We rent rehabilitation equipment to clinics and care homes, run it with our own trainers and repair it in our own workshops.
We need a wheeled gait training exoskeleton frame: it moves an adult's legs through steps while a helper rolls it along.

1. We take 300 a year. Aim for a build cost of €2,400 each, complete.
2. It fits users of up to 90 kg and from 150 to 185 cm tall in shoes. Staff reset it between users, with the frame empty and with hand tools.
3. The user arrives sitting. He sits down at 600 mm or lower at every setting and is brought up to standing within a minute, without staff lifting him. In training he is carried with both feet clear of the floor.
4. Both legs are moved under power, even when limp; one leg weighs up to 15 kg. Each foot travels at least 380 mm, in 2 s or less.
5. A spasm or a caught foot meets no more than 200 N at the shin, with power or without.
6. It bears the user's full weight as he sits down, and on one foot support if he steps in. It must not tip while he boards.
7. One stop control halts all drives without relying on software. With no power, staff can still free the legs and lower the user.
8. With a user aboard it passes doorways 900 mm wide and 2,000 mm high. It is at most 1,150 mm long and 65 kg empty, and can be parked on a brake.
9. No mains reaches the frame in use. It steps for an hour on one charge.
10. It works indoors on level floors and is wiped with disinfectant daily. Our fitters repair it with ordinary hand tools.

---

**What the loads come to**

1. *Load cases.* The user weighs 90 × 9.81 = 883 N; I size for 900 N on the seat, and on one foot plate. For the hip I put the whole 15 kg leg at the tread of the longest leg, 17° behind plumb: 147 × 1.006 × sin 17° = 43 N m. The leg bar adds about 7, so the drive must give 50 N m.

**Getting a sitting user up through a normal door**

2. *Lift from below.* A sling hoist needs its hook about 300 mm over the user's head. With a 185 cm user's feet off the floor that is about 2.2 m, and the door is 2.0 m. I lift him from below, in a frame open at the rear.

3. *Two seats on one arm.* A wide seat is good for boarding but blocks swinging thighs; a narrow saddle is the reverse. I mount both on a swinging arm, 60° apart. Lowered, the 204 mm wide lift seat is level, 524 mm high at the lowest setting. Raised, it stands behind the user, and the 130 mm saddle carries him at 810 mm. A straight column would need 286 mm of stroke; the arm needs 185.

4. *Lift force.* At the highest setting, near mid-stroke, the user sits 475 mm behind the pivot and the actuator acts at 187 mm: 883 × 475 / 187 = 2,240 N, and under 2,400 N with the arm. A 3,500 N patient-lift actuator covers it. Its screw locks itself, and a red knob lowers the user without power.

**One frame for 150 to 185 cm**

5. *The upper frame telescopes.* A hip axis fixed for the tallest user would hang a short one far above the floor. So the upper frame and drives rise 216 mm in ten settings, 24 mm apart; the saddle post has ten holes to match. Thighs extend by 100 mm and shanks by 160. At plumb the sole clears the floor by 72 mm at the shortest setting and 28 mm at the tallest. Powered columns cost too much, so bolts hold the height. Two index plungers, 400 N each across the pin, carry the upper frame's estimated 37 kg (363 N) while the bolts are out.

6. *Welded steel tube.* Bent 28 × 2 mm tube needs no moulds at 300 a year and suits the price; aluminium would save mass that the 65 kg limit doesn't demand. The four legs are 30 × 3 mm, with the same bore. Legs, side rails, telescopes and rear posts are S355, most of the rest S235.

7. *Crossbars.* With the seat lowered at the highest setting, the user sits 735 mm behind the two crossbars, which stand 270 mm apart: 900 × 735 / 270 = 2,450 N on each. Half of that at 283 mm is 347 N m. With the user's weight itself added, the drilled middle section sees an estimated 420 MPa. S355 would yield, so they are 42CrMo4, 28 × 4 mm, quenched and tempered.

**Moving a limp leg without forcing it**

8. *Drive the hips only.* Driven knees would double the motors, put cables across the joints and strain the price. The knee is a free hinge, 0 to 100°, with a hardened pin against overextension.

9. *Range.* The hip swings 17° back and 15° forward, with buffers 1° beyond. At 20° forward and the tallest setting the shank would strike the lower crossbar. The shortest leg, 775 mm to the foot axle, still moves the foot 775 × (sin 17° + sin 15°) = 427 mm with the knee straight.

10. *Gearmotor and sector.* A bought 24 V worm gearmotor gives 8 N m at 30 rpm. An 18-tooth pinion on a sector of a 126-tooth wheel multiplies by 7, for 54 N m after losses and 25°/s. A full wheel reaches 96 mm from the hip axis and would stick out of the cover, which ends 71 mm behind it; an 83° sector pointing forward fits.

11. *Slip clutch.* The worm holds the leg without power, but it can't be driven backwards, and a current limit does nothing for a spasm with the power off. The worm wheel therefore has a friction limiter set to 9 N m, about 61 N m at the hip. At the shin cuff, 399 mm down, that is 153 N. A spasm drives the gears backwards and must beat their losses too: 63 / 0.96 = 66 N m, or 165 N. A knob releases the worm by hand.

12. *Hip shaft.* A gearbox shaft shouldn't carry a standing user. The leg hangs on its own 25 mm shaft in two 6005 bearings, 46.5 mm between centres. With 900 N on the plate, the inboard bearing takes 900 × 155 / 46.5 = 3,000 N, about half its static rating.

13. *Foot.* The plate turns on a 12 mm class 12.9 axle. At the elbow's face, 900 N × 58 mm gives about 310 MPa. Disc springs press the plate on a friction washer for 3 N m, so it stays where it is set until a foot turns it; a pin stops it at 20° each way.

**Power, stop and cables**

14. A 24 V, 10 Ah pack sits in the control box. Two hip motors at 3.2 A each run 10 / 6.4 = 1.56 h. The charger stays outside. One stop contact drops the motor relay and the other switches off the drivers, both without software. No cable crosses a hip, knee or ankle. The lift lead is coiled behind the box, so it follows the height setting.

**How the pieces are made**

- Frame tubes: sawn or mandrel-bent, drilled in jigs, coped, MIG welded, powder coated; the crossbars and grip stems are bolted, not welded.
- Lugs, tabs, pans, forks, box shelf: laser cut, bent where needed.
- Drive chassis: 10 mm 6061 plate, laser cut, then milled in one set-up so that motor and hip bores keep their distance.
- Hip lever, knee lug, foot elbow: milled 6061, anodised.
- Shaft, pinion, sector: C45; the teeth are hobbed and hardened.
- Drive covers: 5052 sheet, each on four posts or standoffs, removable with M4 screws.
- Control box: sawn 6063 extrusion with flat end plates.
- Pads: plywood, moulded foam and vinyl, which wipes clean.
- Bought: gearmotors, actuator, bearings, bushes, wheels, braked castors, battery, handset, plugs.

**Assembly and service**

1. Bolt the saddle's strut and tie to the crossbars; slide on both side frames and bolt the front bow's splice.
2. Fit wheels and castors, drop in the upper frame, fit plungers, bolts and forearm pads.
3. Build each hip drive on the bench, with its thigh, and bolt it on with four M8 bolts; add shank, foot and cuff.
4. Fit the arm, actuator, seats and trunk pad.
5. Bolt on the front module, grips and control box; plug in the cables and test the stop.

A drive comes off with its four bolts and two plugs. Every lead in the control box ends in a plug under the lid.

**Check against the brief**

- *300 a year, €2,400:* not costed; a priced parts list is needed before release. Free knees, welded tube, bolted height and catalogue drives serve it.
- *150 to 185 cm:* covered by the adjustment ranges, to be tested with users. Changing the height takes two helpers. Resetting with hand tools is met: height and leg lengths need only hex keys and spanners, with the frame empty.
- *Sitting height of 600 mm:* missed at the top three settings, up to 634 mm in the seat's hollow. The seat rises about 12 mm a hole. For those the arm must swing 4° further down, 540 × sin 4° = 38 mm. The actuator's pins must be moved for that, and its force worked out again.
- *Raised in a minute:* met, 185 / 4.5 = 41 s. The user's transfer onto the lift seat is to be tested.
- *Feet clear:* met at plumb, 28 mm at the tallest setting, and 11 mm there with a plate tipped 20°. On a high frame with legs left short, a foot can touch the lower crossbar; legs and frame must be lengthened together, and need matching setting numbers to ensure it.
- *Limp 15 kg leg:* met by calculation for a leg held still at the worst angle, 50 of 54 N m; starting and stopping it there is to be tested.
- *Foot travel and time:* 427 mm with the knee straight, met. A limp shank hangs plumb when its thigh swings forward, so on the shortest leg the foot then moves only 775 × sin 17° + 355 × sin 15° = 318 mm: missed, the price of the free knee. A knee spring must hold a limp shank straight; its force has to be worked out within the 200 N below. For the time, 32° at 25°/s is 1.3 s plus ramps, to be tested.
- *200 N at the shin:* not shown. A spasm meets 165 N, or about 183 N with the leg bar's own weight behind it, too near the limit for a friction clutch; each limiter must be set by the force measured at its cuff, and tested. At either end of the swing the leg presses on a buffer and no limiter slips: missed there. Each cuff and each foot strap needs a sprung catch that lets go before the shin meets 200 N; a strapped foot alone would still tie the leg to the bar.
- *Full weight:* crossbars (420 of about 900 MPa), hip bearings and foot axle (310 of about 1,080 MPa) hold by calculation. Half the crossbars' couple, 1,225 N × 270 mm, would give 334 MPa in a front leg of the plain 28 × 2 mm tube if it took it all, too near the yield of S355 under a person. At 30 × 3 mm it is 330,750 / 1,565 = 211 MPa. The whole load path is to be tested. On a plate more than about 4° from plumb, the user's weight slips the limiter, so he steps in with the legs plumb. Only the limiter holds them there, so stepping in is missed: a pin must lock each hip plumb for boarding, and keep its drive off. Its seat, strength and switch have to be worked out. The plate also tips up to 20° under him, as 900 N only 3.3 mm off its axle beats the 3 N m: it needs a lock for boarding too.
- *Tipping:* to be tested. With the castors 305 mm behind the rear posts, the lowered seat's middle at the highest setting would be 40 mm behind their axles if they trail and 100 mm if they point forward, and only the frame's weight would hold the front down. They stand 465 mm behind the posts, their axles at least 60 mm behind the seat's middle. With 900 N on the seat and the frame's 600 N put at the hip axis, each castor takes 507 N, 495 mm behind its post: 251 N m. The plain 28 × 2 mm tube would see 253 MPa; the rear legs, 30 × 3 mm like the front ones, see 251,000 / 1,565 = 160 MPa. The side rails take a share of it, so they are S355 too. The model that follows has none of the changes still asked for in this list (the arm's further swing, the knee springs, the sprung catches, the hip pins, the plate locks, the red knob's cables, the setting numbers and the coated fabrics with their buckles), and can't be released without them.
- *Stop, and release without power:* the stop is provided, to be tested; the release is missed in one point. The lowered seat lies in a trailing leg's way, so the lift runs only with both hips plumb or forward, and the hips are released before the red knob is turned. Nothing enforces that order: the red knob must free both hips itself, by cables, before it lowers him. The cables' run and pull have to be worked out.
- *Door:* met; about 785 mm wide with castors turned outward, and a 185 cm user's head at about 1.95 m.
- *Length:* met, about 1,112 mm at worst, with the castors trailing and the grips at their foremost hole.
- *65 kg:* the design mass is 53 kg and the sum of the pieces nearer 61; to be weighed with all the changes still asked for in this list.
- *Parking brake:* met, on both castors.
- *No mains, one hour:* met by calculation, 1.56 h.
- *Wiping and repair:* served by vinyl, powder coat and bolted units; disinfectant is to be tested. The cuffs, belts and straps are fabric that soaks it up: missed there, they must be made of coated, wipeable material, with buckles in place of hook and loop, which can't be coated.

design.py (build123d, millimetres) builds the pieces and their assembly, and ends with product, the parts list, where each made piece names the folder of its shop programs. Its other words: bodies: what moves as one, the first standing still; joins: how the copies of a body hold; joints: a tree, each at 0 in the pose drawn; stops: copies that meet at the end of a range; loops: pins that close a linkage; couples: gears, screws, belts and cables; rolls: how it runs on the floor; cables: drawn only; order: each copy with the way it comes from, and how far; show: about six seconds of the product at work; along: threaded on before the wire is fixed; carries: the load of its use; yearly: how many are made in a year; spec: the ratings, loads, sizes and flows of such a product; drives: what moves each axis; tools: tool points with their payload. Part 1 of 5:

FILE: design.py
"""Wheeled gait training exoskeleton frame: a white tube walker with two powered leg bars and a powered saddle."""
import math

from build123d import *

# x runs to the user's left, y to the rear, z up. Side +1 is the user's left, -1 the right.

LEFT, RIGHT = 1, -1
SIDES = (LEFT, RIGHT)
CLEAR = {3: 3.4, 4: 4.5, 5: 5.5, 6: 6.6, 8: 8.5, 10: 10.5}  # clearance holes
PITCH = {3: 0.5, 4: 0.7, 5: 0.8, 6: 1, 8: 1.25, 10: 1.5, 12: 1.75}
LEAD_IN, RING_EDGE, SLIT = 0.5, 0.3, 3

# ---- lower frame
TUBE, WALL = 28, 2
LEG, LEG_WALL = 30, 3  # the four legs, with the frame tube's bore
THICK_WALL, CROSSBAR_WALL = 2.3, 4  # of a tube into which another slides with 0.4 of play, to be welded; of the crossbars and their spigots
CRUSH_SLEEVE, CRUSH_WALL, WELD_PLAY = {6: 10, 8: 12}, 1.5, 0.2  # welded through a tube where a screw clamps it, and dressed flush
INNER = 23  # tube that slides into the frame tube
SLEEVE, SLEEVE_WALL = 32, 1.5  # square tube that slides over it
HORN = 7  # a coped end stops this short of its mate's axis
HALF = 315  # side frames, from the centre plane
REAR = 360  # rear uprights, behind the front ones
LEG_TOP = 774
LEG_RADIUS, TIGHT_RADIUS = 70, 42
BOW_Y, BOW_Z = -185, 135
BOW_SEAM, SEAM_GAP, BOW_SLIT, SLIT_RELIEF, SPLICE_BOLT_X = -40, 1, 85, 7, 22
SPLICE, SPLICE_STOCK, SPLICE_LENGTH, SPLICE_SUNK = 23.6, 24, 140, 45
PLUG_WELD, PLUG_WELD_X = 8, (-55, -72)  # holes behind and under the bow, filled with weld and dressed flush
CROSSBAR_Z = (405, 675)
CROSSBAR_END, CROSSBAR_BOLT_X, CROSSBAR_SLIT = 296, 282, 30
SPIGOT, SPIGOT_STOCK, SPIGOT_LENGTH = 19.6, 20, 62  # crossbar spigot, from the upright's axis
SIDE_RAIL_Z = 410
REAR_KNEE_Z, REAR_BEND = 346, 71
CASTOR_Y, CASTOR_HEIGHT, CASTOR_WHEEL, CASTOR_TRAIL, CASTOR_WIDTH = 825, 106, 75, 30, 32  # the axles stay behind the middle of the lowered lift seat
INSERT_FLANGE, INSERT_LENGTH, INSERT_PLAY = 5, 30, 0.2
BRACE_Y, BRACE_Z = 466, 688
WHEEL_X, WHEEL_Y, WHEEL, WHEEL_WIDTH, WHEEL_HUB = 300, -90, 90, 42, 51
FORK_T, FORK_LENGTH, FORK_STRAIGHT, FORK_EYE = 4, 78, 56, 14  # two angles welded together

# ---- upper frame: it telescopes in the legs and carries the drives
TOP = 1050
POST_BOTTOM = 779
POST_BOLT_Z, POST_PITCH, RAISE = 761, 24, 216  # further holes raise it, and the saddle's post alike, for users up to 185 cm
TELESCOPE_LENGTH, TELESCOPE_TOP, TELESCOPE_LEAD = 400, 830, 1  # 128 stay in the leg at the top hole
CATCH_STEP, CATCH_BOSS, CATCH_BOSS_SPAN = 4, 18, (11, 35.2)  # an index plunger behind each front leg, so many holes under the upper bolt
PLUNGER, PLUNGER_PITCH, PLUNGER_THREAD, PLUNGER_PIN, PLUNGER_TRAVEL, PLUNGER_HEX, PLUNGER_KNOB = 12, 1.5, 20, 6, 6, (14, 7), (25, 24)
STUB_FRONT, STUB_REAR, STUB_END = -65, 425, 172
CHEST_X, CHEST_Y = 190, 45
BEARER_Y = (100, 290)
LUG_T, LUG_Z, LUG_HEIGHT, LUG_REACH = 6, 813, 66, 58
LUG_BOLT_Y, LUG_BOLT_PITCH = 42, 42
REAR_LUG, REAR_LUG_Z, REAR_BOLT_PITCH = (24, 144), 902, 112  # its bolts pass through the rear post, which takes the leg's moment
HANDLE_Y, HANDLE_FRONT, HANDLE_Z, HANDLE_BOTTOM, HANDLE_END = -30, -155, 929, 775, 154
FOAM, FOAM_START = 36, 25  # grip foam; on the push handle it starts this many degrees into the first bend
FRONT_RAIL_Y, FRONT_RAIL_Z = -118, 865
SHELF_WIDTH, SHELF_FRONT, SHELF_BACK, SHELF_T = 206, -152, -40, 2
STEM_X, STEM_FRONT, STEM_REAR, GRIP_LENGTH, GRIP_LEAN = 200, -132, 190, 146, 35
STEM_HOLE_Y, STEM_PITCH, STEM_STEPS = -32, 20, 4
CLAMP, CLAMP_WALL, CLAMP_X, CLAMP_LENGTH, CLAMP_BOLT_X, CLAMP_SLIT = 33.7, 2.6, 210, 70, 232, 24
CLAMP_WEB, CLAMP_WEB_T, CLAMP_WEB_LAP = 42, 3, 4  # two webs tie the crossed sleeves together
STEM_SLEEVE_Y = (-86, -18)

# ---- upholstery: width, length, corner radius, foam, edge radius; saddle and lift seat also have a taper and a dish
PLY, VINYL = 9, 1
ARM_PAD, ARM_PAD_X, ARM_PAD_Y, ARM_SCREW_X = (134, 320, 25, 25, 10), 247, 195, 255
TRUNK_PAD, TRUNK_PAD_Z, BOW_COVER_WIDTH = (294, 156, 35, 60, 14), 1002, 264
TRUNK_TAB, TRUNK_TAB_T, TRUNK_TAB_X, TRUNK_TAB_Z, TRUNK_SCREW_Z = (50, 106), 5, 85, 1007, (1020, 968)
LIFT_SEAT_PAD, LIFT_SEAT_SCREWS = (204, 220, 24, 42, 14, 24, 14), (76, 122)
SADDLE_PAD, SADDLE_SCREWS = (130, 180, 24, 48, 14, 64, 6), (52, 80)  # between the thighs, before the lift seat
WEBBING, WEBBING_T, LOOP_TOP, LOOP_RADIUS = 50, 1.5, 1106, 17
BELT_Z, BELT_REAR, BELT_RADIUS, BELT_SEWN, BELT_TAIL = 990, 400, 90, 80, 130  # waist belt
LAP_BELT_Y, LAP_BELT_SIDE, LAP_BELT_REACH, LAP_BELT_RADIUS, LAP_BAR_X = -35, 99, 260, 50, 80  # on the lift seat
BUCKLE, BUCKLE_T, BUCKLE_SLOTS, BUCKLE_SLOT = 104, 8, (26, 40), 5
BELT_BAR, BELT_BAR_T, BELT_BAR_X, BELT_SCREW_PITCH = (16, 84), 5, 124, 66  # behind the trunk board

# ---- saddle lift
SEAT_ANGLE, SEAT_T, SEAT_LENGTH, SEAT_PLAY, SEAT_BOLT_X = 30, 3, 88, 0.4, 32
STRUT_ANGLE, STRUT_FROM, STRUT_TO = 48, 38, 239
FOOT_LENGTH, FOOT_BORE = 62, 28.5
COLLAR_FROM, COLLAR_TO, COLLAR_BOLT = 185, 247, 224
PIVOT_ALONG, PIVOT_EYE, CHEEK_FROM, CHEEK_ROOT, CHEEK_T = 270, 26, 210, 24, 4
ARM_WIDTH, ARM_DEPTH, ARM_FROM = 25, 40, 17
BOSS, BOSS_GAP = 50, 2.5  # the arm ends in a round hub, and the collar's mouth is coped round it, so no finger gets into the pivot
SADDLE_Y, SADDLE_Z = 285, 758  # fully raised, the saddle lies level under the hip axis; it is the pommel of the lowered lift seat
LIFT_SEAT_Y, LIFT_SEAT_TILT = 430, 60  # its board's front edge; it stands behind the user when raised, and comes down level
PAN_T, SADDLE_PAN, SADDLE_PAN_Y, LIFT_SEAT_PAN, RAIL_LENGTH = 2, (72, 108), 15, (100, 150), 200
SADDLE_POST, SADDLE_POST_Y, SADDLE_BOLT_Z = 30, 520, 772
POST_SOCKET, POST_SOCKET_SPAN = 35, (690, 790)
TAB_T, TAB_EYE, ROD_CHEEK_T = 6, 13, 5  # a rod cheek reaches past the grinding relief under its screw's head
BASE_EYE, BASE_ROOT = (-10, 55), (2, 38)  # along and below the strut
ROD_EYE, ROD_ROOT = (256, 56), (206, 280)  # along and below the arm
ACTUATOR, ACTUATOR_ROD, ACTUATOR_CLOSED, ACTUATOR_STROKE, CLEVIS = 32, 20, 305, 185, 20
CLEVIS_SHANK, CLEVIS_SLOT, ROD_SHANK, ROD_FOOT = 44, 32, 22, 68
LIFT_GEARS, LIFT_MOTOR, LOWERING_KNOB, LOWERING_STEM = (38, 22), (36, 80), (20, 12), (8, 10)  # across and long; all behind the strut
LIFT_MOTOR_OFFSET, LOWERING_OFFSET = 36, 24  # below the screw

# ---- hip drive
HIP_Y, HIP_Z, LEG_X = 270, 885, 227
HIP_POSE = {LEFT: 14, RIGHT: -5}
HIP_RANGE, OVERRUN = (-17, 15), 1  # on the buffers, a straight leg stays 25 clear of both crossbars, if the legs are lengthened as the frame is raised
CHASSIS_T, EAR_OVERHANG, EAR_FILLET = 10, 16, 30
COVER_X, COVER_FRONT, COVER_REAR, COVER_TOP, COVER_BOTTOM, COVER_T = 184, 159, -71, 90, -105, 1.5
COVER_TOP_RADIUS, COVER_FOOT_RADIUS, COVER_MOUTH = 12, 36, 72  # the mouth stays 25 clear of the swinging bar
POSTS = [(146, 76), (146, -62), (-58, 76), (-58, -30)]
POST_D, STANDOFF, STANDOFF_STUD, STANDOFF_SEAT = 10, 40, 12, (12, 4)
HIP_SOCKETS, HIP_SOCKET_UP, HIP_CABLE = {"Motor": 229, "Sensor": 257}, -13, 6  # x; the front rail stands before them
PANEL, PANEL_FLANGE, PANEL_SCREW, PANEL_SCREW_PITCH, PANEL_GAP = (71, 30), 29, 21, 14, 0.5
BEARING_BORE, BEARING_RING, BEARING_OD, BEARING_WIDTH = 25, 32, 47, 12  # deep groove ball bearing 6005
BEARING_FLOAT = 0.3
HOUSING, HOUSING_FLANGE, HOUSING_FLANGE_T, HOUSING_CIRCLE, HOUSING_SHOULDER = 57, 82, 7, 70, 42
SHAFT_COLLAR, SQUARE, SQUARE_RADIUS, SQUARE_PLAY, SQUARE_LEAD, SPACER = 30, 19, 1, 0.05, 2, 4
SPACER_BORE, SPACER_OD, END_SCREW_DEPTH = 25.2, 31, 21
MODULE, PINION_TEETH, GEAR_TEETH, GEAR_WIDTH, BACKLASH, SECTOR = 1.5, 18, 126, 10, 0.1, 83
GEAR_HUB, SECTOR_RIM, SECTOR_SPOKE = 22, 80, 12
MOTOR_ANGLE, STOP_RADIUS, HOME_RADIUS = 18.5, 72, 86
MOTOR_CIRCLE, MOTOR_PILOT, MOTOR_SHAFT, MOTOR_KEY, MOTOR_KEY_LENGTH = 56, 30, 12, 4, 16
GEARBOX, GEARBOX_DEPTH, WORM_OFFSET, WORM_DEPTH, CAN, CAN_FROM, CAN_LENGTH = 76, 54, 25, 31, 50, 42, 92
LIMITER_SPRINGS, LIMITER_NUT = (36, 4), (24, 7)  # the disc springs and the sealed nut that set the worm wheel's friction clutch
PINION_HUB, PINION_LENGTH, KEYWAY_TO = 22, 20, 7.8  # keyway to DIN 6885
RELEASE_X, RELEASE_KNOB, HOME_GAP = 254, (22, 36), 1
STOP_POST, STOP_POST_LENGTH, BUFFER, BUFFER_LENGTH = 18, 26, 22, 16
POT_SHAFT, POT_BORE, POT_FLAT, POT_PINION_T, POT_PINION_X = 6, 6.05, 4.5, 8, 308
POT_HOLE, POT_SEAT, POT_TAB, POT_TAB_HOLE = 7.3, (16, 5), 7.8, 3.2
POT_HUB, POT_HUB_LENGTH, GRUB, GRUB_LENGTH = 16, 8, 3, 6
POT_TIMING = 2  # teeth by which the sensor pinion is turned on, so the wiper is at mid travel when the hip is at mid range

# ---- leg bars; lengths run down from the joint above
THIGH, SHANK = 355, 420
KNEE_POSE = {LEFT: 15, RIGHT: 3}
KNEE_RANGE, ANKLE_RANGE, THIGH_EXTENSION, SHANK_EXTENSION = 100, 20, 100, 160  # thigh to 455, knee to tread to 551: a shod user of 185 cm
THIGH_TUBE, SHANK_TUBE, BAR_PLAY = 30, 25, 0.5
TONGUE_EDGE = 1.5  # the tongues' bevel clears the inside corners of the tubes
THIGH_TUBE_SPAN, SHANK_TUBE_SPAN = (60, 328), (40, 389)
LEVER_HUB, LEVER_LENGTH = 50, 262
THIGH_SCREWS, SHANK_SCREWS = (132, 150), (337, 355)
STRIP_T, STRIP_WIDTH, STRIP_LENGTH, STRIP_PLAY = 6, 14, 34, 0.5
KNEE_BOLTS, KNEE_LUG_TOP, KNEE_BOSS, KNEE_RIM = (62, 40), 73, 22, 22  # above the knee
KNEE_STOP, KNEE_STOP_RADIUS, KNEE_STOP_ANGLE = 8, 18, 20  # degrees below straight ahead
KNEE_CHEEK_T, KNEE_CHEEK_TOP, KNEE_SLEEVE_SPAN = 5, 18, (32, 108)
BUSH_PLAY, BUSH_FLANGE, PRESS = 0.05, 1, 0.02
END_PLAY = 1  # in every fork: it takes up the powder coat and the tolerance of plate and tube
PIN_HOLE = 10  # H7, for the f9 shoulder of an ISO 7379 screw
CUFF_DROP, CUFF_Y, CUFF_X, BRACKET_T, BRACKET_HEIGHT, BRACKET_END, BRACKET_SLOT = 44, -44, 82, 5, 32, 120, 16
CUFF_PLATE, CUFF_PLATE_T, CUFF_SCREWS, CUFF_PUNCH = (54, 78), 5, (36, 58), 6.8
CUFF_T, CUFF_HEIGHT, CUFF_WING_X = 6, 100, 35
CUFF_BACK, CUFF_TAIL, CUFF_STRAP, CUFF_OPEN = 112, 146, 50, 5  # the strap round the calf
CUFF_FLAP = [(150, 46), (186, -58), (150, -90), (120, -50)]  # inboard of the bar, up from the cuff's middle
HOOK_TAPE, HOOK_TAPE_X, LINER, LINER_T = (38, 48), 143, (60, 90), 8
ELBOW_TOP, ELBOW_FACE, ELBOW_ABOVE, ELBOW_BELOW = 160, 28, 27, 13
AXLE, AXLE_LENGTH, AXLE_SEAT = 12, 140, 22  # the shoulder stands in the elbow, so no bending reaches its thread, and 3 short of the seat's floor
AXLE_LOCK, AXLE_LOCK_LENGTH, AXLE_LOCK_X = 5, 6, 19  # a set screw under the elbow
ANKLE_PIN, ANKLE_PIN_LENGTH, ANKLE_PIN_SUNK, ANKLE_PIN_RADIUS, ANKLE_SLOT_DEPTH = 8, 24, 14, 18, 8.5
FRICTION_WASHER, THRUST_WASHER, SHIM = 2.5, 2.5, 0.5
DISC_SPRING, DISC_SPRING_T, DISC_SPRING_FITTED, DISC_SPRINGS = 25, 0.9, 1.2, 4  # DIN 2093 B 25, 1.6 high when free
BLOCK_LENGTH, BLOCK_WIDTH, BLOCK_ABOVE, BLOCK_BELOW, BLOCK_STEP, BLOCK_STEP_DEPTH = 111, 60, 25, 25, 13, 25
BLOCK_POCKET, BLOCK_POCKET_RADIUS = (78, 32), 11
WRAPPED_BUSH_BORE, WRAPPED_BUSH_OD, WRAPPED_BUSH_L, WRAPPED_BUSH_WALL, WRAPPED_BUSH_CH = AXLE, 14, 15, 1.0, 0.6
DISC, TOP_DISC_T, LOW_DISC_T, SOLE_T, SOLE_NUT = 114, 4, 3, 10, 8
DISC_SCREWS = [(22, 22), (-22, 22), (-22, -22), (22, -22), (0, 43)]
SOLE_SCREWS = [(32, -35), (-32, -35), (32, 35), (-32, 35)]
STRAP_WIDTH, STRAP_Y, STRAP_TOP, STRAP_RADIUS, STRAP_SCREW_Z, STRAP_LAP = 20, -22, 120, 38, 8, 48

# ---- control box
BOX_Y, BOX_Z = -90, 888
BOX_LENGTH, BOX_DEPTH, BOX_HEIGHT, BOX_WALL, BOX_RADIUS, END_T = 276, 150, 120, 2.5, 10, 2
PORT_INSET, PORT_BORE, PORT_BOSS, PORT_MOUTH = 7, 3.4, 8, 1.7
BOX_SCREWS, BOX_NUT_HOLE = [(-50, -48), (0, -48), (50, -48), (-86, 38), (86, 38)], 6.4
LEAD_CLIP, CLIP_REACH, CLIP_WIDTH, CLIP_T, LIFT_LEAD = (12, 100), 10, 10, 1.2, 4  # x, z on the back wall
BOX_OPENING, BOX_LID, LID_SCREWS, LID_NUT_HOLE = 96, 126, [(x, y) for x in (100, -100) for y in (56, -56)], 5.4
STOP_BUTTON, PANEL_HOLE, SWITCH_HOLE = (-115, 20), 16.2, 20
MOTOR_PORT, SENSOR_PORT, LOW_PORT, HIGH_PORT = (-10, 50), (-10, 22), (32, 26), (32, 78)  # y, z
VENT, VENTS = 4, [(-52 + 8 * i, 76 + 8 * j) for i in range(5) for j in range(4)]  # for air and the buzzer's sound
TRAY_LENGTH, TRAY_DEPTH, TRAY_T, TRAY_LIP = 256, 117, 2, 14
TRAY_LIFT, TRAY_FOOT, TRAY_FEET = 4, 7.1, [(x, y) for x in (118, -118) for y in (20, -20)]  # the box's mounting screws end under the tray
BATTERY, BATTERY_X, HOOP_T, HOOP_WIDTH, HOOP_FOOT = (70, 112, 78), -57, 1.5, 40, 17
BATTERY_PAD_T, BATTERY_LIFT = 8, 5.5  # the pad, free and squeezed
BOARD, BOARD_T, BOARD_X, BOARD_INSET, BOARD_LIFT = (130, 105), 1.6, 60, (14, 5), 6
XT60, VH, XH = (7.2, 16), (3.96, 11), (2.5, 7)  # keyed sockets on the board: pitch, height
HEADERS = {"battery": (-58, 30, 90, XT60), "switch": (-32, 45.5, 180, XT60), "charger": (-58, 12, 270, XH), "stop": (-58, -4, 270, XH),  # x, y, turn
           "right motor": (-30, -45.5, 0, VH), "lift": (0, -45.5, 0, VH), "left motor": (30, -45.5, 0, VH),
           "right sensor": (30, 47, 0, XH), "handset": (50, 22, 90, XH), "left sensor": (44, -9, 0, XH)}
HANDSET, HANDSET_X, HANDSET_Z = (52, 22, 146), -236, 895
KEY, KEY_PITCH, KEY_TOP, LAMP_Z = 16, 21.5, 51, 56


def cos(degrees):
    return math.cos(math.radians(degrees))


def sin(degrees):
    return math.sin(math.radians(degrees))


def tan(degrees):
    return math.tan(math.radians(degrees))


def polar(radius, degrees, about=(0, 0)):
    return (about[0] + radius * cos(degrees), about[1] + radius * sin(degrees))


def aim(at, z, x=None):
    """A place whose z axis points along z."""
    return Location(Plane(Vector(at), x_dir=x, z_dir=z) if x is not None else Plane(Vector(at), z_dir=z))


# ---- sizes that follow from the others
X, Y, Z = Vector(1, 0, 0), Vector(0, 1, 0), Vector(0, 0, 1)
UP, DOWN = (Align.CENTER, Align.CENTER, Align.MIN), (Align.CENTER, Align.CENTER, Align.MAX)
R, LEG_R = TUBE / 2, LEG / 2
CASTOR_KNEE_Z = REAR_KNEE_Z - (CASTOR_Y - REAR) / tan(REAR_BEND)
BRACE_FOOT_Z = REAR_KNEE_Z - (BRACE_Y - REAR) / tan(REAR_BEND)
BEARING_SEAT, FLOATING_SEAT, JOURNAL = BEARING_OD - PRESS, BEARING_OD + PRESS, BEARING_BORE + PRESS / 2  # N7, H7, k6
TRUNK_Y, BELT_SIDE = CHEST_Y + R + TRUNK_TAB_T, TRUNK_PAD[0] / 2 + WEBBING_T + 2
KNEE_WIDTH, BOSS_LENGTH = (fork - 2 * BUSH_FLANGE - END_PLAY for fork in (THIGH_TUBE, SLEEVE))
FORK_TOP = BOW_Z - LEG_R - WHEEL / 2  # above the axle
POST_BOLTS, HEIGHTS = (POST_BOLT_Z, POST_BOLT_Z - 2 * POST_PITCH), RAISE // POST_PITCH + 1
CATCH_Z = POST_BOLT_Z - CATCH_STEP * POST_PITCH + (8 - PLUNGER_PIN) / 2  # with the frame resting on the pins, the M8 bolts slide in
LUG_BOLTS = (LUG_Z + LUG_BOLT_PITCH / 2, LUG_Z - LUG_BOLT_PITCH / 2)
REAR_BOLTS = (REAR_LUG_Z + REAR_BOLT_PITCH / 2, REAR_LUG_Z - REAR_BOLT_PITCH / 2)
CHASSIS_OUT = HALF - R - LUG_T
CHASSIS_IN = CHASSIS_OUT - CHASSIS_T
STEM_Z = TOP - CLAMP / 2 - R
SEAT_BACK = R + SEAT_T
BAR, FOOT_BAR = THIGH_TUBE - 2 * WALL - BAR_PLAY, SHANK_TUBE - 2 * WALL - BAR_PLAY
LEVER_X = LEG_X - THIGH_TUBE / 2 + WALL  # its inboard face lies on the tube's wall
HOUSING_X = LEVER_X + BAR + SPACER
HOUSING_LENGTH = CHASSIS_OUT + HOUSING_FLANGE_T - HOUSING_X
GEAR_X = HOUSING_X + HOUSING_LENGTH + SPACER
SHAFT_X = LEVER_X + LEAD_IN
SHAFT_LENGTH = GEAR_X + GEAR_WIDTH - LEAD_IN - SHAFT_X
CENTRES = MODULE * (PINION_TEETH + GEAR_TEETH) / 2
RATIO = GEAR_TEETH / PINION_TEETH
MOTOR_AT, POT_AT, HOME_AT = polar(CENTRES, MOTOR_ANGLE), polar(CENTRES, -MOTOR_ANGLE), polar(HOME_RADIUS, -SECTOR / 2)
STOP_SPARE = OVERRUN + math.degrees(math.asin(BUFFER / 2 / STOP_RADIUS))
BUFFERS = [polar(STOP_RADIUS, HIP_RANGE[1] + SECTOR / 2 + STOP_SPARE), polar(STOP_RADIUS, HIP_RANGE[0] - SECTOR / 2 - STOP_SPARE)]
HOUSING_SCREWS = [polar(HOUSING_CIRCLE / 2, 60 * k) for k in range(6)]
MOTOR_SCREWS = [polar(MOTOR_CIRCLE / 2, 45 + 90 * k, MOTOR_AT) for k in range(4)]
CHASSIS_BOLTS = [(HIP_Y - y, z - HIP_Z) for y, heights in ((LUG_BOLT_Y, LUG_BOLTS), (REAR, REAR_BOLTS)) for z in heights]
PANEL_SCREWS = [(COVER_FRONT - PANEL_SCREW, HIP_SOCKET_UP + s * PANEL_SCREW_PITCH / 2) for s in SIDES]
POT_TAB_AT = (POT_AT[0], POT_AT[1] - POT_TAB)
HOME_TIP = GEAR_X - CHASSIS_IN - HOME_GAP
PINION_X = GEAR_X + GEAR_WIDTH - PINION_LENGTH
INNER_BAND, GEAR_BAND = CHASSIS_IN - COVER_X - COVER_T, STANDOFF - STANDOFF_SEAT[1]
PEDAL_X = ELBOW_FACE + FRICTION_WASHER + BLOCK_LENGTH / 2  # inboard of the bar
SPRINGS_X = PEDAL_X + BLOCK_LENGTH / 2 + THRUST_WASHER + SHIM
TRAY_UNDER = BOX_WALL + TRAY_LIFT
TRAY_Z = TRAY_UNDER + TRAY_T
BOARD_HOLES = [(i * (BOARD[0] / 2 - BOARD_INSET[0]), j * (BOARD[1] / 2 - BOARD_INSET[1])) for i in (1, -1) for j in (1, -1)]
HOOP_STUDS = [i * (BATTERY[0] / 2 + HOOP_T + HOOP_FOOT - 6) for i in (1, -1)]
PORTS = [(i * (BOX_DEPTH / 2 - PORT_INSET), BOX_HEIGHT / 2 + j * (BOX_HEIGHT / 2 - PORT_INSET)) for i in (1, -1) for j in (1, -1)]

# ---- centre lines of the bent tubes, corner to corner
FRONT_LEGS = {s: [(0, 0, LEG_TOP), (0, 0, BOW_Z), (0, BOW_Y, BOW_Z), (BOW_SEAM + s * (SEAM_GAP / 2 - HALF), BOW_Y, BOW_Z)] for s in SIDES}
REAR_LEG = [(0, REAR, LEG_TOP), (0, REAR, REAR_KNEE_Z), (0, CASTOR_Y, CASTOR_KNEE_Z), (0, CASTOR_Y, CASTOR_HEIGHT + INSERT_FLANGE)]
BRACE = [(0, REAR + HORN, BRACE_Z), (0, BRACE_Y, BRACE_Z), (0, BRACE_Y, BRACE_FOOT_Z + HORN)]
TOP_RAIL = [(STUB_END - HALF, STUB_FRONT, 0), (0, STUB_FRONT, 0), (0, STUB_REAR, 0), (STUB_END - HALF, STUB_REAR, 0)]
CHEST_BOW = [(CHEST_X, STUB_REAR - HORN, 0), (CHEST_X, CHEST_Y, 0), (-CHEST_X, CHEST_Y, 0), (-CHEST_X, STUB_REAR - HORN, 0)]
HANDLE = [(0, HANDLE_Y, HANDLE_BOTTOM), (0, HANDLE_Y, HANDLE_Z), (0, HANDLE_FRONT, HANDLE_Z), (HANDLE_END - HALF, HANDLE_FRONT, HANDLE_Z)]
FRONT_RAIL = [(HALF, HANDLE_Y - HORN, 0), (HALF, FRONT_RAIL_Y, 0), (-HALF, FRONT_RAIL_Y, 0), (-HALF, HANDLE_Y - HORN, 0)]
STEM = [(0, STEM_REAR, 0), (0, STEM_FRONT, 0), (0, STEM_FRONT, GRIP_LENGTH)]

# ---- the saddle's fixed triangle; in these frames z runs along the member and y points below it
SEAT_WAYS = (Vector(0, cos(SEAT_ANGLE), sin(SEAT_ANGLE)), Vector(0, cos(SEAT_ANGLE), -sin(SEAT_ANGLE)))
SEATS = [aim((0, 0, z), way, X) for z, way in zip(CROSSBAR_Z, SEAT_WAYS)]
STRUT_WAY = Vector(0, cos(STRUT_ANGLE), sin(STRUT_ANGLE))
STRUT_START = Vector(0, 0, CROSSBAR_Z[0]) + SEAT_WAYS[0] * SEAT_BACK
STRUT = aim(STRUT_START, STRUT_WAY, X)
TIE_REACH = ((CROSSBAR_Z[1] - STRUT_START.Z) * cos(STRUT_ANGLE) + STRUT_START.Y * sin(STRUT_ANGLE)) / sin(STRUT_ANGLE + SEAT_ANGLE)
TIE_LENGTH = TIE_REACH - SEAT_BACK - SLEEVE / 2 / sin(STRUT_ANGLE + SEAT_ANGLE)
PIVOT = (STRUT * Pos(0, 0, PIVOT_ALONG)).position
BASE_PIN = (STRUT * Pos(0, BASE_EYE[1], BASE_EYE[0])).position

# ---- the saddle's arm, with the actuator fully out: its line then passes 122 from the pivot, far from dead centre; the stroke swings it by 60 degrees
TO_BASE, TO_ROD, LIFT_OUT = BASE_PIN - PIVOT, math.hypot(*ROD_EYE), ACTUATOR_CLOSED + ACTUATOR_STROKE
LIFT_SPREAD = math.acos((TO_BASE.length ** 2 + TO_ROD ** 2 - LIFT_OUT ** 2) / (2 * TO_BASE.length * TO_ROD))
ARM_ANGLE = math.degrees(math.atan2(TO_BASE.Z, TO_BASE.Y) + LIFT_SPREAD + math.atan2(ROD_EYE[1], ROD_EYE[0]))
ARM_LENGTH = (SADDLE_POST_Y - POST_SOCKET / 2 - PIVOT.Y) / cos(ARM_ANGLE)
ARM = aim(PIVOT, (0, cos(ARM_ANGLE), sin(ARM_ANGLE)), X)
ROD_PIN = (ARM * Pos(0, ROD_EYE[1], ROD_EYE[0])).position
LIFT_WAY = (ROD_PIN - BASE_PIN).normalized()
ACTUATOR_PLACE = aim(BASE_PIN, LIFT_WAY, X)
LOWERING_AT, GLAND_AT = (-LIFT_GEARS[0] / 2, LOWERING_OFFSET, CLEVIS_SHANK + LIFT_GEARS[1] / 2), (0, -LIFT_GEARS[0] / 2, CLEVIS_SHANK + LIFT_GEARS[1] / 2)
SADDLE = Pos(0, SADDLE_Y, SADDLE_Z)
LIFT_SEAT = aim((0, LIFT_SEAT_Y, SADDLE_Z), (0, -sin(LIFT_SEAT_TILT), cos(LIFT_SEAT_TILT)), X) * Pos(0, LIFT_SEAT_PAD[1] / 2, 0)
RAIL_DROP = PAN_T + SADDLE_POST / 2
RAIL_MITRE = (0, LIFT_SEAT_Y + RAIL_DROP * tan(LIFT_SEAT_TILT / 2), SADDLE_Z - RAIL_DROP)
RAILS = [aim(RAIL_MITRE, (0, -cos(LIFT_SEAT_TILT), -sin(LIFT_SEAT_TILT)), -X), aim(RAIL_MITRE, Y, X)]  # behind the lift seat, and under the saddle
SADDLE_POST_SPAN = (POST_SOCKET_SPAN[0] - RAISE, SADDLE_Z + (SADDLE_POST_Y - LIFT_SEAT_Y) * tan(LIFT_SEAT_TILT) - (PAN_T + SADDLE_POST) / cos(LIFT_SEAT_TILT))

# ---- cross holes (a point on the tube's axis, direction, diameter) and copes (a point on the mate's axis, its direction, its diameter)
LEG_HOLES = [((0, 0, z), Y, CLEAR[8]) for z in POST_BOLTS]
BOW_HOLES = [((s * SPLICE_BOLT_X - HALF, BOW_Y, BOW_Z), -Z, CLEAR[8]) for s in SIDES]
REAR_LEG_HOLES = [((0, REAR, z), Y, CLEAR[8]) for z in POST_BOLTS]
BRACE_COPES = [((0, REAR, BRACE_Z), Z, LEG), ((0, BRACE_Y, BRACE_FOOT_Z), Vector(0, sin(REAR_BEND), -cos(REAR_BEND)), LEG)]
SIDE_RAIL_COPES = [((0, 0, z), Y, LEG) for z in (-HORN, REAR - HORN)] + [((0, SIDE_RAIL_Z - CROSSBAR_Z[0], -HORN), X, SPIGOT_STOCK)]
SPLICE_HOLES = [((0, 0, SPLICE_SUNK - BOW_SEAM + s * SPLICE_BOLT_X), Y, CLEAR[8]) for s in SIDES]
SPIGOT_HOLES, SPIGOT_COPES = [((0, 0, HALF - CROSSBAR_BOLT_X - HORN), Y, CLEAR[8])], [((0, 0, -HORN), Y, LEG)]
CROSSBAR_HOLES = [((0, 0, CROSSBAR_END + s * x), way, CLEAR[8]) for s in SIDES for x, way in ((CROSSBAR_BOLT_X, Y), (SEAT_BOLT_X, Vector(cos(SEAT_ANGLE), sin(SEAT_ANGLE), 0)))]
POST_LENGTH, POST_COPES = TOP - HORN - POST_BOTTOM, [((0, 0, TOP - POST_BOTTOM), Y, TUBE)]
REAR_POST_HOLES = [((0, 0, z - POST_BOTTOM), X, CRUSH_SLEEVE[8] + WELD_PLAY) for z in REAR_BOLTS]
TELESCOPE_HOLES = [((0, 0, POST_BOLT_Z - k * POST_PITCH - TELESCOPE_TOP + TELESCOPE_LENGTH), Y, CLEAR[8]) for k in range(HEIGHTS + CATCH_STEP)]
TOP_RAIL_HOLES = [((CLAMP_BOLT_X - HALF, STUB_FRONT, 0), Y, CLEAR[6])]
CHEST_COPES = [((s * CHEST_X, STUB_REAR, 0), X * s, TUBE) for s in SIDES]
BEARER_LENGTH = HALF - CHEST_X - 2 * HORN
BEARER_HOLES = [((0, 0, ARM_SCREW_X - CHEST_X - HORN), X, CRUSH_SLEEVE[6] + WELD_PLAY)]
BEARER_COPES = [((0, 0, z), Y, TUBE) for z in (-HORN, BEARER_LENGTH + HORN)]
HANDLE_HOLES = [((0, HANDLE_Y, z), -X, CRUSH_SLEEVE[8] + WELD_PLAY) for z in LUG_BOLTS]
FRONT_RAIL_COPES = [((s * HALF, HANDLE_Y, 0), Z, TUBE) for s in SIDES]
STEM_HOLES = [((0, STEM_HOLE_Y + k * STEM_PITCH, 0), Z, CLEAR[6]) for k in range(STEM_STEPS)]
CLAMP_HOLES = [((0, 0, CLAMP_LENGTH / 2 + CLAMP_BOLT_X - CLAMP_X), Y, CLEAR[6])]
STEM_SLEEVE_HOLES = [((0, 0, STEM_HOLE_Y - STEM_SLEEVE_Y[0]), Y, CLEAR[6])]
STRUT_HOLES = [((0, 0, COLLAR_BOLT - STRUT_FROM), X, CLEAR[6])]
COLLAR_HOLES = [((0, 0, COLLAR_BOLT - COLLAR_FROM), X, CLEAR[6]), ((0, 0, PIVOT_ALONG - COLLAR_FROM), X, BOSS + 2 * BOSS_GAP)]
ARM_COPES, CATCH_COPES = [((0, 0, 0), X, BOSS)], [((0, 0, 0), X, LEG)]
SADDLE_POST_HOLES = [((0, 0, SADDLE_BOLT_Z - k * POST_PITCH), X, CLEAR[8]) for k in range(HEIGHTS)]
THIGH_HOLES = [((0, 0, -z), X, CLEAR[6]) for z in (*THIGH_SCREWS, *(THIGH - b for b in KNEE_BOLTS))]
SHANK_HOLES = [((0, 0, -z), X, CLEAR[6]) for z in SHANK_SCREWS]

# ---- holes in one wall (a point on the tube's skin, the way in, diameter)
CATCH_HOLE = ((0, LEG_R, CATCH_Z), -Y, CLEAR[PLUNGER_PIN])
PLUG_WELDS = [(Vector(x + HALF, BOW_Y, BOW_Z) - way * LEG_R, way, PLUG_WELD) for x, way in zip(PLUG_WELD_X, (-Y, Z))]

# ---- slits that let a cross bolt draw a tube tight (the middle of its mouth, the way in, the wall that is cut, length)
BOW_MOUTH = Vector(FRONT_LEGS[LEFT][-1])
BOW_SLITS, BOW_RELIEF = [(BOW_MOUTH, X, -Y, BOW_SLIT)], (BOW_MOUTH + Vector(BOW_SLIT, -LEG_R, 0), Y, SLIT_RELIEF)
CROSSBAR_SLITS = [((0, 0, CROSSBAR_END - s * CROSSBAR_END), s * Z, -X, CROSSBAR_SLIT) for s in SIDES]
CLAMP_SLITS = [((0, 0, CLAMP_LENGTH), -Z, -X, CLAMP_SLIT)]
STEM_SLEEVE_SLITS = [((0, 0, STEM_SLEEVE_Y[1] - STEM_SLEEVE_Y[0]), -Z, -X, CLAMP_SLIT)]


# ================================================================ features that several pieces share
def bore(holes, length=2 * TUBE):
    """Cross holes or copes, cut from the part that is being built."""
    for at, way, d in holes:
        with Locations(aim(at, way)):
            Cylinder(d / 2, length, mode=Mode.SUBTRACT)


def punch(points, d):
    """Round holes in the sketch that is being drawn."""
    with Locations(*points):
        Circle(d / 2, mode=Mode.SUBTRACT)


def slit(slits):
    """Slits through one wall of the tube that is being built."""
    for mouth, along, wall, length in slits:
        with BuildSketch(Plane(mouth, x_dir=along, z_dir=wall)) as slot:
            SlotOverall(2 * length, SLIT)
        extrude(slot.sketch, amount=TUBE, dir=wall, mode=Mode.SUBTRACT)


def bevel_outline(piece):
    """Bevels the outline of a tongue that is being built, on both faces."""
    faces = piece.faces().sort_by(Axis.Z)
    chamfer(faces[0].outer_wire().edges() + faces[-1].outer_wire().edges(), TONGUE_EDGE)


def lead_in(piece, *diameters):
    """Chamfers the mouths of the bores of those diameters in the piece that is being built."""
    chamfer([e for e in piece.edges().filter_by(GeomType.CIRCLE) if any(abs(2 * e.radius - d) < 0.001 for d in diameters)], LEAD_IN)


def straight_tube(length, d=TUBE, wall=WALL, holes=(), slits=()):
    with BuildPart() as tube:
        with BuildSketch():
            Circle(d / 2)
            Circle(d / 2 - wall, mode=Mode.SUBTRACT)
        extrude(amount=length)
        bore(holes)
        slit(slits)
    return tube.part


def bent_tube(corners, radius, d=TUBE, wall=WALL, holes=(), slits=()):
    with BuildPart() as tube:
        with BuildLine() as path:
            FilletPolyline(*corners, radius=radius)
        with BuildSketch(Plane(corners[0], z_dir=Vector(corners[1]) - Vector(corners[0]))):
            Circle(d / 2)
            Circle(d / 2 - wall, mode=Mode.SUBTRACT)
        sweep(path=path.line)
        bore(holes)
        slit(slits)
    return tube.part


def box_tube(width, depth, start, end, wall=WALL, holes=()):
    with BuildPart() as tube:
        with BuildSketch(Plane.XY.offset(start)):
            RectangleRounded(width, depth, 2 * wall)
            RectangleRounded(width - 2 * wall, depth - 2 * wall, wall, mode=Mode.SUBTRACT)
        extrude(amount=end - start)
        bore(holes)
    return tube.part


def bevelled_tube(width, depth, start, end, bevel, holes):
    """A box tube whose far end rises toward +y by the bevel's degrees."""
    with BuildPart() as tube:
        add(box_tube(width, depth, start, end + depth, holes=holes))
        split(bisect_by=Plane((0, 0, end), z_dir=(0, -sin(bevel), cos(bevel))), keep=Keep.BOTTOM)
    return tube.part


def folded_section(corners, t, radii):
    """The section of a strip t thick whose middle runs through the corners; radii are those inside the bends."""
    points = [Vector(c) for c in corners]
    ways = [(b - a).normalized() for a, b in zip(points, points[1:])]
    lefts = [Z.cross(way) for way in ways]
    edges, ends = [], []
    for offset in (t / 2, -t / 2):
        here = first = points[0] + lefts[0] * offset
        for k, radius in enumerate(radii):
            turn = math.copysign(1, ways[k].cross(ways[k + 1]).Z)
            middle = radius + t / 2
            centre = points[k + 1] - ways[k] * middle * tan(ways[k].get_angle(ways[k + 1]) / 2) + lefts[k] * turn * middle
            start, half, end = (centre + n * (offset - turn * middle) for n in (lefts[k], (lefts[k] + lefts[k + 1]).normalized(), lefts[k + 1]))
            edges += [Edge.make_line(here, start), Edge.make_three_point_arc(start, half, end)]
            here = end
        last = points[-1] + lefts[-1] * offset
        edges.append(Edge.make_line(here, last))
        ends.append((first, last))
    return Face(Wire(edges + [Edge.make_line(a, b) for a, b in zip(*ends)]))


def eye_outline(root, centre, radius):
    """A lug: from the two ends of its root, tangent to a round eye."""
    a, b = sorted(root, key=lambda p: (Vector(p) - Vector(centre)).cross(Vector(root[0]) + Vector(root[1]) - 2 * Vector(centre)).Z)
    tangents = []
    for point, turn in ((a, 1), (b, -1)):
        reach = Vector(point) - Vector(centre)
        tangents.append(polar(radius, math.degrees(math.atan2(reach.Y, reach.X) + turn * math.acos(radius / reach.length)), centre))
    tip = Vector(centre) + (2 * Vector(centre) - Vector(a) - Vector(b)).normalized() * radius
    with BuildSketch() as outline:
        with BuildLine():
            Polyline(tangents[0], a, b, tangents[1])
            ThreePointArc(tangents[1], tip, tangents[0])
        make_face()
    return outline.sketch


def toothed(teeth):
    """An involute wheel of 20 degrees, with a tooth on +x."""
    pitch = MODULE * teeth / 2
    base, tip, root = pitch * cos(20), pitch + MODULE, pitch - 1.25 * MODULE
    involute = lambda r: math.degrees(math.tan(math.acos(base / r)) - math.acos(base / r)) if r > base else 0
    half = lambda r: 90 / teeth - math.degrees(BACKLASH / 2 / pitch) + involute(pitch) - involute(r)
    edges = []
    for k in range(teeth):
        a, step = 360 / teeth * k, 360 / teeth
        for way in (-1, 1):
            edges.append(Edge.make_three_point_arc(*(polar(r, a + way * half(r)) for r in (root, pitch, tip))))
        edges.append(Edge.make_three_point_arc(polar(tip, a - half(tip)), polar(tip, a), polar(tip, a + half(tip))))
        edges.append(Edge.make_three_point_arc(polar(root, a + half(root)), polar(root, a + step / 2), polar(root, a + step - half(root))))
    return Face(Wire(edges))


def turned(profile):
    """A round piece from its (radius, z) corners."""
    with BuildPart() as piece:
        with BuildSketch(Plane.XZ):
            Polygon(*profile, align=None)
        revolve(axis=Axis.Z)
    return piece.part


def hexagon(across_flats, z, height, mode=Mode.ADD):
    with BuildPart() as prism:
        with BuildSketch(Plane.XY.offset(z)):
            RegularPolygon(across_flats / 2, 6, major_radius=False)
        extrude(amount=height)
    add(prism.part, mode=mode)


def rod(d, start, end, mode=Mode.ADD):
    with Locations((0, 0, min(start, end))):
        Cylinder(d / 2, abs(end - start), align=UP, mode=mode)


# ================================================================ lower frame
def make_left_front_leg():
    """The slit ends in a round relief, so that it starts no crack."""
    with BuildPart() as leg:
        add(bent_tube(FRONT_LEGS[LEFT], LEG_RADIUS, LEG, LEG_WALL, LEG_HOLES + BOW_HOLES, BOW_SLITS))
        bore([BOW_RELIEF, CATCH_HOLE], R)
    return leg.part


def make_right_front_leg():
    """The splice is welded through two holes, so the end that meets the left half stays clean."""
    with BuildPart() as leg:
        add(bent_tube(FRONT_LEGS[RIGHT], LEG_RADIUS, LEG, LEG_WALL, LEG_HOLES))
        bore(PLUG_WELDS + [CATCH_HOLE], R)
    return leg.part


def make_catch_boss():
    """Coped to the front leg, whose axis is x, and tapped M12 x 1.5 for the index plunger."""
    with BuildPart() as boss:
        rod(CATCH_BOSS, *CATCH_BOSS_SPAN)
        rod(PLUNGER, *CATCH_BOSS_SPAN, Mode.SUBTRACT)
        bore(CATCH_COPES)
    return boss.part


def make_rear_leg():
    return bent_tube(REAR_LEG, LEG_RADIUS, LEG, LEG_WALL, REAR_LEG_HOLES)


def make_rear_brace():
    return bent_tube(BRACE, TIGHT_RADIUS, INNER, holes=BRACE_COPES)


def make_side_rail():
    return straight_tube(REAR - 2 * HORN, holes=SIDE_RAIL_COPES)


def make_crossbar_spigot():
    return straight_tube(SPIGOT_LENGTH - HORN, SPIGOT, CROSSBAR_WALL - (SPIGOT_STOCK - SPIGOT) / 2, holes=SPIGOT_HOLES + SPIGOT_COPES)


def make_crossbar():
    """Quenched and tempered: 900 N on the lowered lift seat, at its highest hole, gives 420 MPa at the middle bolts."""
    return straight_tube(2 * CROSSBAR_END, wall=CROSSBAR_WALL, holes=CROSSBAR_HOLES, slits=CROSSBAR_SLITS)


def make_bow_splice():
    return straight_tube(SPLICE_LENGTH, SPLICE, WALL - (SPLICE_STOCK - SPLICE) / 2, SPLICE_HOLES)


def make_castor_insert():
    spigot = LEG_R - LEG_WALL - INSERT_PLAY / 2  # tapped M12 for the castor's stem
    return turned([(6, 0), (LEG_R, 0), (LEG_R, INSERT_FLANGE), (spigot, INSERT_FLANGE), (spigot, INSERT_LENGTH - 1), (spigot - 1, INSERT_LENGTH), (6, INSERT_LENGTH)])


def make_fork_half():
    cheek, top = (WHEEL_HUB + FORK_T) / 2, FORK_TOP - FORK_T / 2
    shoulder = FORK_TOP - FORK_STRAIGHT
    with BuildPart() as fork:
        with BuildSketch(Plane.XZ):
            add(folded_section([(0, top), (cheek, top), (cheek, -FORK_EYE)], FORK_T, [FORK_T]))
        extrude(amount=FORK_LENGTH / 2, both=True)
        with BuildSketch(Plane.YZ):
            add(eye_outline([(-FORK_LENGTH / 2, shoulder), (FORK_LENGTH / 2, shoulder)], (0, 0), FORK_EYE - 1))
            with Locations((0, shoulder)):
                Rectangle(FORK_LENGTH, FORK_STRAIGHT + 1, align=(Align.CENTER, Align.MIN))
            punch([(0, 0)], CLEAR[10])
        extrude(amount=WHEEL_HUB, mode=Mode.INTERSECT)
    return fork.part


# ================================================================ upper frame
def make_post():
    return straight_tube(POST_LENGTH, wall=THICK_WALL, holes=POST_COPES)


def make_rear_post():
    return straight_tube(POST_LENGTH, wall=THICK_WALL, holes=REAR_POST_HOLES + POST_COPES)


def make_telescope():
    with BuildPart() as telescope:
        add(straight_tube(TELESCOPE_LENGTH, INNER, holes=TELESCOPE_HOLES))
        chamfer(telescope.faces().sort_by(Axis.Z)[0].outer_wire().edges(), TELESCOPE_LEAD)
    return telescope.part


def make_top_rail():
    return bent_tube(TOP_RAIL, TIGHT_RADIUS, holes=TOP_RAIL_HOLES)


def make_chest_bow():
    return bent_tube(CHEST_BOW, TIGHT_RADIUS, holes=CHEST_COPES)


def make_pad_bearer():
    return straight_tube(BEARER_LENGTH, holes=BEARER_HOLES + BEARER_COPES)


def make_pad_sleeve():
    return straight_tube(TUBE, CRUSH_SLEEVE[6], CRUSH_WALL)


def make_handle_sleeve():
    """A crush sleeve for an M8 bolt; the rear posts take it too."""
    return straight_tube(TUBE, CRUSH_SLEEVE[8], CRUSH_WALL)


def make_trunk_tab():
    with BuildPart() as tab:
        with BuildSketch():
            RectangleRounded(*TRUNK_TAB, 6)
            punch([(0, z - TRUNK_TAB_Z) for z in TRUNK_SCREW_Z], CLEAR[6])
        extrude(amount=TRUNK_TAB_T)
    return tab.part


def make_front_lug():
    """A plate along the post's inner side; x runs from the post's axis toward the drive."""
    overhang = R - HANDLE_Y
    with BuildPart() as plate:
        with BuildSketch():
            with Locations(((LUG_REACH - overhang) / 2, 0)):
                RectangleRounded(LUG_REACH + overhang, LUG_HEIGHT, 6)
            punch([(x, z - LUG_Z) for x in (HANDLE_Y, LUG_BOLT_Y) for z in LUG_BOLTS], CLEAR[8])
        extrude(amount=LUG_T)
    return plate.part


def make_rear_lug():
    """A flat seat for the drive, welded along the rear post."""
    with BuildPart() as plate:
        with BuildSketch():
            RectangleRounded(*REAR_LUG, 6)
            punch([(0, z - REAR_LUG_Z) for z in REAR_BOLTS], CLEAR[8])
        extrude(amount=LUG_T)
    return plate.part


def make_left_push_handle():
    return bent_tube(HANDLE, TIGHT_RADIUS, holes=HANDLE_HOLES)


def make_right_push_handle():
    return mirror(make_left_push_handle(), Plane.YZ)


def make_front_rail():
    return bent_tube(FRONT_RAIL, TIGHT_RADIUS, holes=FRONT_RAIL_COPES)


def make_box_shelf():
    """Its top is at z = 0, under the middle of the control box; its flanges sit on the front rail."""
    flange, rail = (SHELF_WIDTH - SHELF_T) / 2, FRONT_RAIL_Z - BOX_Z
    with BuildPart() as shelf:
        with BuildSketch(Plane.XZ.offset(BOX_Y - SHELF_BACK)):
            add(folded_section([(-flange, rail + 2), (-flange, -SHELF_T / 2), (flange, -SHELF_T / 2), (flange, rail + 2)], SHELF_T, [SHELF_T] * 2))
        extrude(amount=SHELF_BACK - SHELF_FRONT)
        bore([((0, FRONT_RAIL_Y - BOX_Y, rail), X, TUBE)], 2 * SHELF_WIDTH)
        bore([((x, y, 0), Z, CLEAR[5]) for x, y in BOX_SCREWS], 4 * SHELF_T)
    return shelf.part


def make_grip_stem():
    return bent_tube(STEM, TIGHT_RADIUS, INNER, holes=STEM_HOLES)


def make_clamp_sleeve():
    return straight_tube(CLAMP_LENGTH, CLAMP, CLAMP_WALL, CLAMP_HOLES, CLAMP_SLITS)


def make_clamp_web():
    """It cradles the clamp sleeve, whose axis is z, and lies along the side of the stem sleeve."""
    with BuildPart() as web:
        with BuildSketch() as outline:
            Rectangle(CLAMP_WEB, TOP - STEM_Z + CLAMP_WEB_LAP, align=(Align.CENTER, Align.MAX))
            fillet(outline.vertices().group_by(Axis.Y)[0], 3)
            punch([(0, 0)], CLAMP + WELD_PLAY)
        extrude(amount=CLAMP_WEB_T / 2, both=True)
    return web.part

def make_stem_sleeve():
    return straight_tube(STEM_SLEEVE_Y[1] - STEM_SLEEVE_Y[0], holes=STEM_SLEEVE_HOLES, slits=STEM_SLEEVE_SLITS)


# ================================================================ upholstery: board, foam and vinyl, the board's back on z = 0
ARM_NUTS = [(ARM_SCREW_X - ARM_PAD_X, y - ARM_PAD_Y) for y in BEARER_Y]
BELT_SCREWS = [s * BELT_SCREW_PITCH / 2 for s in SIDES]
TRUNK_NUTS = [(s * x, z - TRUNK_PAD_Z) for s in SIDES for x, heights in ((TRUNK_TAB_X, TRUNK_SCREW_Z), (BELT_BAR_X, [BELT_Z + z for z in BELT_SCREWS])) for z in heights]
SADDLE_NUTS = [(i * SADDLE_SCREWS[0] / 2, SADDLE_PAN_Y + j * SADDLE_SCREWS[1] / 2) for i in SIDES for j in SIDES]
LIFT_SEAT_NUTS = [(i * LIFT_SEAT_SCREWS[0] / 2, j * LIFT_SEAT_SCREWS[1] / 2) for i in SIDES for j in SIDES]
LAP_BELT_NUTS = [(s * LAP_BAR_X, LAP_BELT_Y + y) for s in SIDES for y in BELT_SCREWS]
TEE_NUT_HOLE = 8


def pad_outline(pad, inset):
    """The plan of a pad, inset from its skin; a taper narrows it toward -y."""
    width, length, corner, _, _, taper, _ = (*pad, 0, 0)[:7]
    wide, narrow, end = width / 2 - inset, (width - taper) / 2 - inset, length / 2 - inset
    with BuildSketch() as outline:
        Polygon((-narrow, -end), (narrow, -end), (wide, end), (-wide, end), align=None)
        fillet(outline.vertices(), corner - inset)
    return outline.sketch


def pad_shape(pad, inset):
    """The solid that lies inset under a pad's skin; a dish hollows it between its two ends."""
    width, length, _, foam, edge, _, dish = (*pad, 0, 0)[:7]
    top = PLY + foam + VINYL
    with BuildPart() as shape:
        extrude(pad_outline(pad, inset), amount=top - inset)
        if dish:
            radius = length ** 2 / 8 / dish + dish / 2
            bore([((0, 0, top - dish + radius), X, 2 * (radius + inset))], 2 * width)
        fillet(shape.faces().sort_by(Axis.Z)[-1].edges(), edge + VINYL - inset)
    return shape.part


def pad_board(pad, nuts):
    with BuildPart() as board:
        with BuildSketch():
            add(pad_outline(pad, VINYL))
            punch(nuts, TEE_NUT_HOLE)
        extrude(amount=PLY)
    return board.part


def pad_foam(pad):
    with BuildPart() as foam:
        add(pad_shape(pad, VINYL))
        split(bisect_by=Plane.XY.offset(PLY))
    return foam.part


def pad_cover(pad):
    with BuildPart() as cover:
        add(pad_shape(pad, 0))
        add(pad_shape(pad, VINYL), mode=Mode.SUBTRACT)
    return cover.part


def make_arm_board():
    return pad_board(ARM_PAD, ARM_NUTS)


def make_arm_foam():
    return pad_foam(ARM_PAD)


def make_arm_cover():
    return pad_cover(ARM_PAD)


def make_trunk_board():
    return pad_board(TRUNK_PAD, TRUNK_NUTS)


def make_trunk_foam():
    return pad_foam(TRUNK_PAD)


def make_trunk_cover():
    return pad_cover(TRUNK_PAD)


def make_saddle_board():
    return pad_board(SADDLE_PAD, SADDLE_NUTS)


def make_saddle_foam():
    return pad_foam(SADDLE_PAD)


def make_saddle_cover():
    return pad_cover(SADDLE_PAD)


def make_lift_seat_board():
    return pad_board(LIFT_SEAT_PAD, LIFT_SEAT_NUTS + LAP_BELT_NUTS)


def make_lift_seat_foam():
    return pad_foam(LIFT_SEAT_PAD)


def make_lift_seat_cover():
    return pad_cover(LIFT_SEAT_PAD)


def make_bow_cover():
    """A flap of the trunk pad that wraps the chest bow, whose axis is the origin."""
    out, board = R + VINYL / 2, TRUNK_Y - CHEST_Y - VINYL / 2
    with BuildPart() as flap:
        with BuildSketch(Plane.YZ):
            add(folded_section([(R - 2, -out), (-out, -out), (-out, out), (board, out), (board, out + 8)], VINYL, [R - 0.5, R - 0.5, 1]))
        extrude(amount=BOW_COVER_WIDTH / 2, both=True)
    return flap.part


def make_trunk_loop():
    """Webbing from under the chest bow, whose axis is the origin, over to the top of the trunk pad."""
    front, top, pad_top = -R - VINYL - WEBBING_T / 2, LOOP_TOP - TOP, TRUNK_PAD_Z + TRUNK_PAD[1] / 2 - TOP
    back = front + 2 * LOOP_RADIUS + WEBBING_T + 5
    with BuildPart() as loop:
        with BuildSketch(Plane.YZ):
            add(folded_section([(R - 2, front), (front, front), (front, top), (back, top), (back, pad_top)], WEBBING_T, [R + VINYL - 0.5, LOOP_RADIUS, LOOP_RADIUS]))
        extrude(amount=WEBBING / 2, both=True)
    return loop.part


def belt_half(outside, bar_x, reach, radius):
    """From a board's back, on y = 0. Its root is folded round the belt bar and box-stitched to itself; its tail locks in the buckle's two slots, and is pulled to size."""
    layer, (first, second) = WEBBING_T + 0.1, BUCKLE_SLOTS
    side, back, root = outside - WEBBING_T / 2, -WEBBING_T / 2, bar_x - BELT_BAR[0] / 2 - 1.5 * WEBBING_T
    over, fold = back - BELT_BAR_T - WEBBING_T, reach + layer + BUCKLE_T + WEBBING_T
    hem = [(side + layer, BELT_SEWN), (side + layer, over), (root, over), (root, back)]
    tail = [(first, fold), (second, fold), (second, reach + layer), (side + layer, reach + layer), (side + layer, reach - BELT_TAIL)]
    radii = [8, WEBBING_T, WEBBING_T, 2, radius] + [WEBBING_T] * 4 + [radius + layer]
    with BuildPart() as belt:
        with BuildSketch():
            add(folded_section(hem + [(side, back), (side, reach), (first, reach)] + tail, WEBBING_T, radii))
        extrude(amount=WEBBING / 2, both=True)
    return belt.part


def make_waist_belt():
    return belt_half(BELT_SIDE, BELT_BAR_X, BELT_REAR - TRUNK_Y, BELT_RADIUS)


def make_lap_belt():
    """It holds the user on the lift seat from boarding until the waist belt is shut, and lets out to 950."""
    return belt_half(LAP_BELT_SIDE, LAP_BAR_X, LAP_BELT_REACH, LAP_BELT_RADIUS)


def make_belt_bar():
    """Its screws stand above and below the webbing, which has no hole."""
    with BuildPart() as bar:
        with BuildSketch():
            RectangleRounded(*BELT_BAR, 5)
            punch([(0, z) for z in BELT_SCREWS], CLEAR[6])
        extrude(amount=BELT_BAR_T)
    return bar.part


# ================================================================ saddle lift
def make_crossbar_seat():
    """A channel round the back of a crossbar, whose axis is x."""
    leg, web = (TUBE + SEAT_PLAY + SEAT_T) / 2, R + SEAT_T / 2
    with BuildPart() as seat:
        with BuildSketch(Plane.YZ):
            add(folded_section([(-leg, -2), (-leg, web), (leg, web), (leg, -2)], SEAT_T, [SEAT_T] * 2))
        extrude(amount=SEAT_LENGTH / 2, both=True)
        bore([((s * SEAT_BOLT_X, 0, R), Z, CLEAR[8]) for s in SIDES])
    return seat.part


def make_strut_foot():
    """A solid block, drilled for the strut."""
    bore_radius = FOOT_BORE / 2
    with BuildPart() as foot:
        with BuildSketch(Plane.XY.offset(FOOT_LENGTH)):
            RectangleRounded(SLEEVE, SLEEVE, 1)
        extrude(amount=-2 * FOOT_LENGTH)
        split(bisect_by=Plane((0, 0, 0), z_dir=(0, sin(STRUT_ANGLE - SEAT_ANGLE), cos(STRUT_ANGLE - SEAT_ANGLE))))
        add(turned([(0, STRUT_FROM - bore_radius / tan(59)), (bore_radius, STRUT_FROM), (bore_radius, FOOT_LENGTH), (0, FOOT_LENGTH)]), mode=Mode.SUBTRACT)
    return foot.part


def make_strut():
    return straight_tube(STRUT_TO - STRUT_FROM, holes=STRUT_HOLES)


def make_strut_collar():
    return box_tube(SLEEVE, SLEEVE, 0, COLLAR_TO - COLLAR_FROM, SLEEVE_WALL, COLLAR_HOLES)
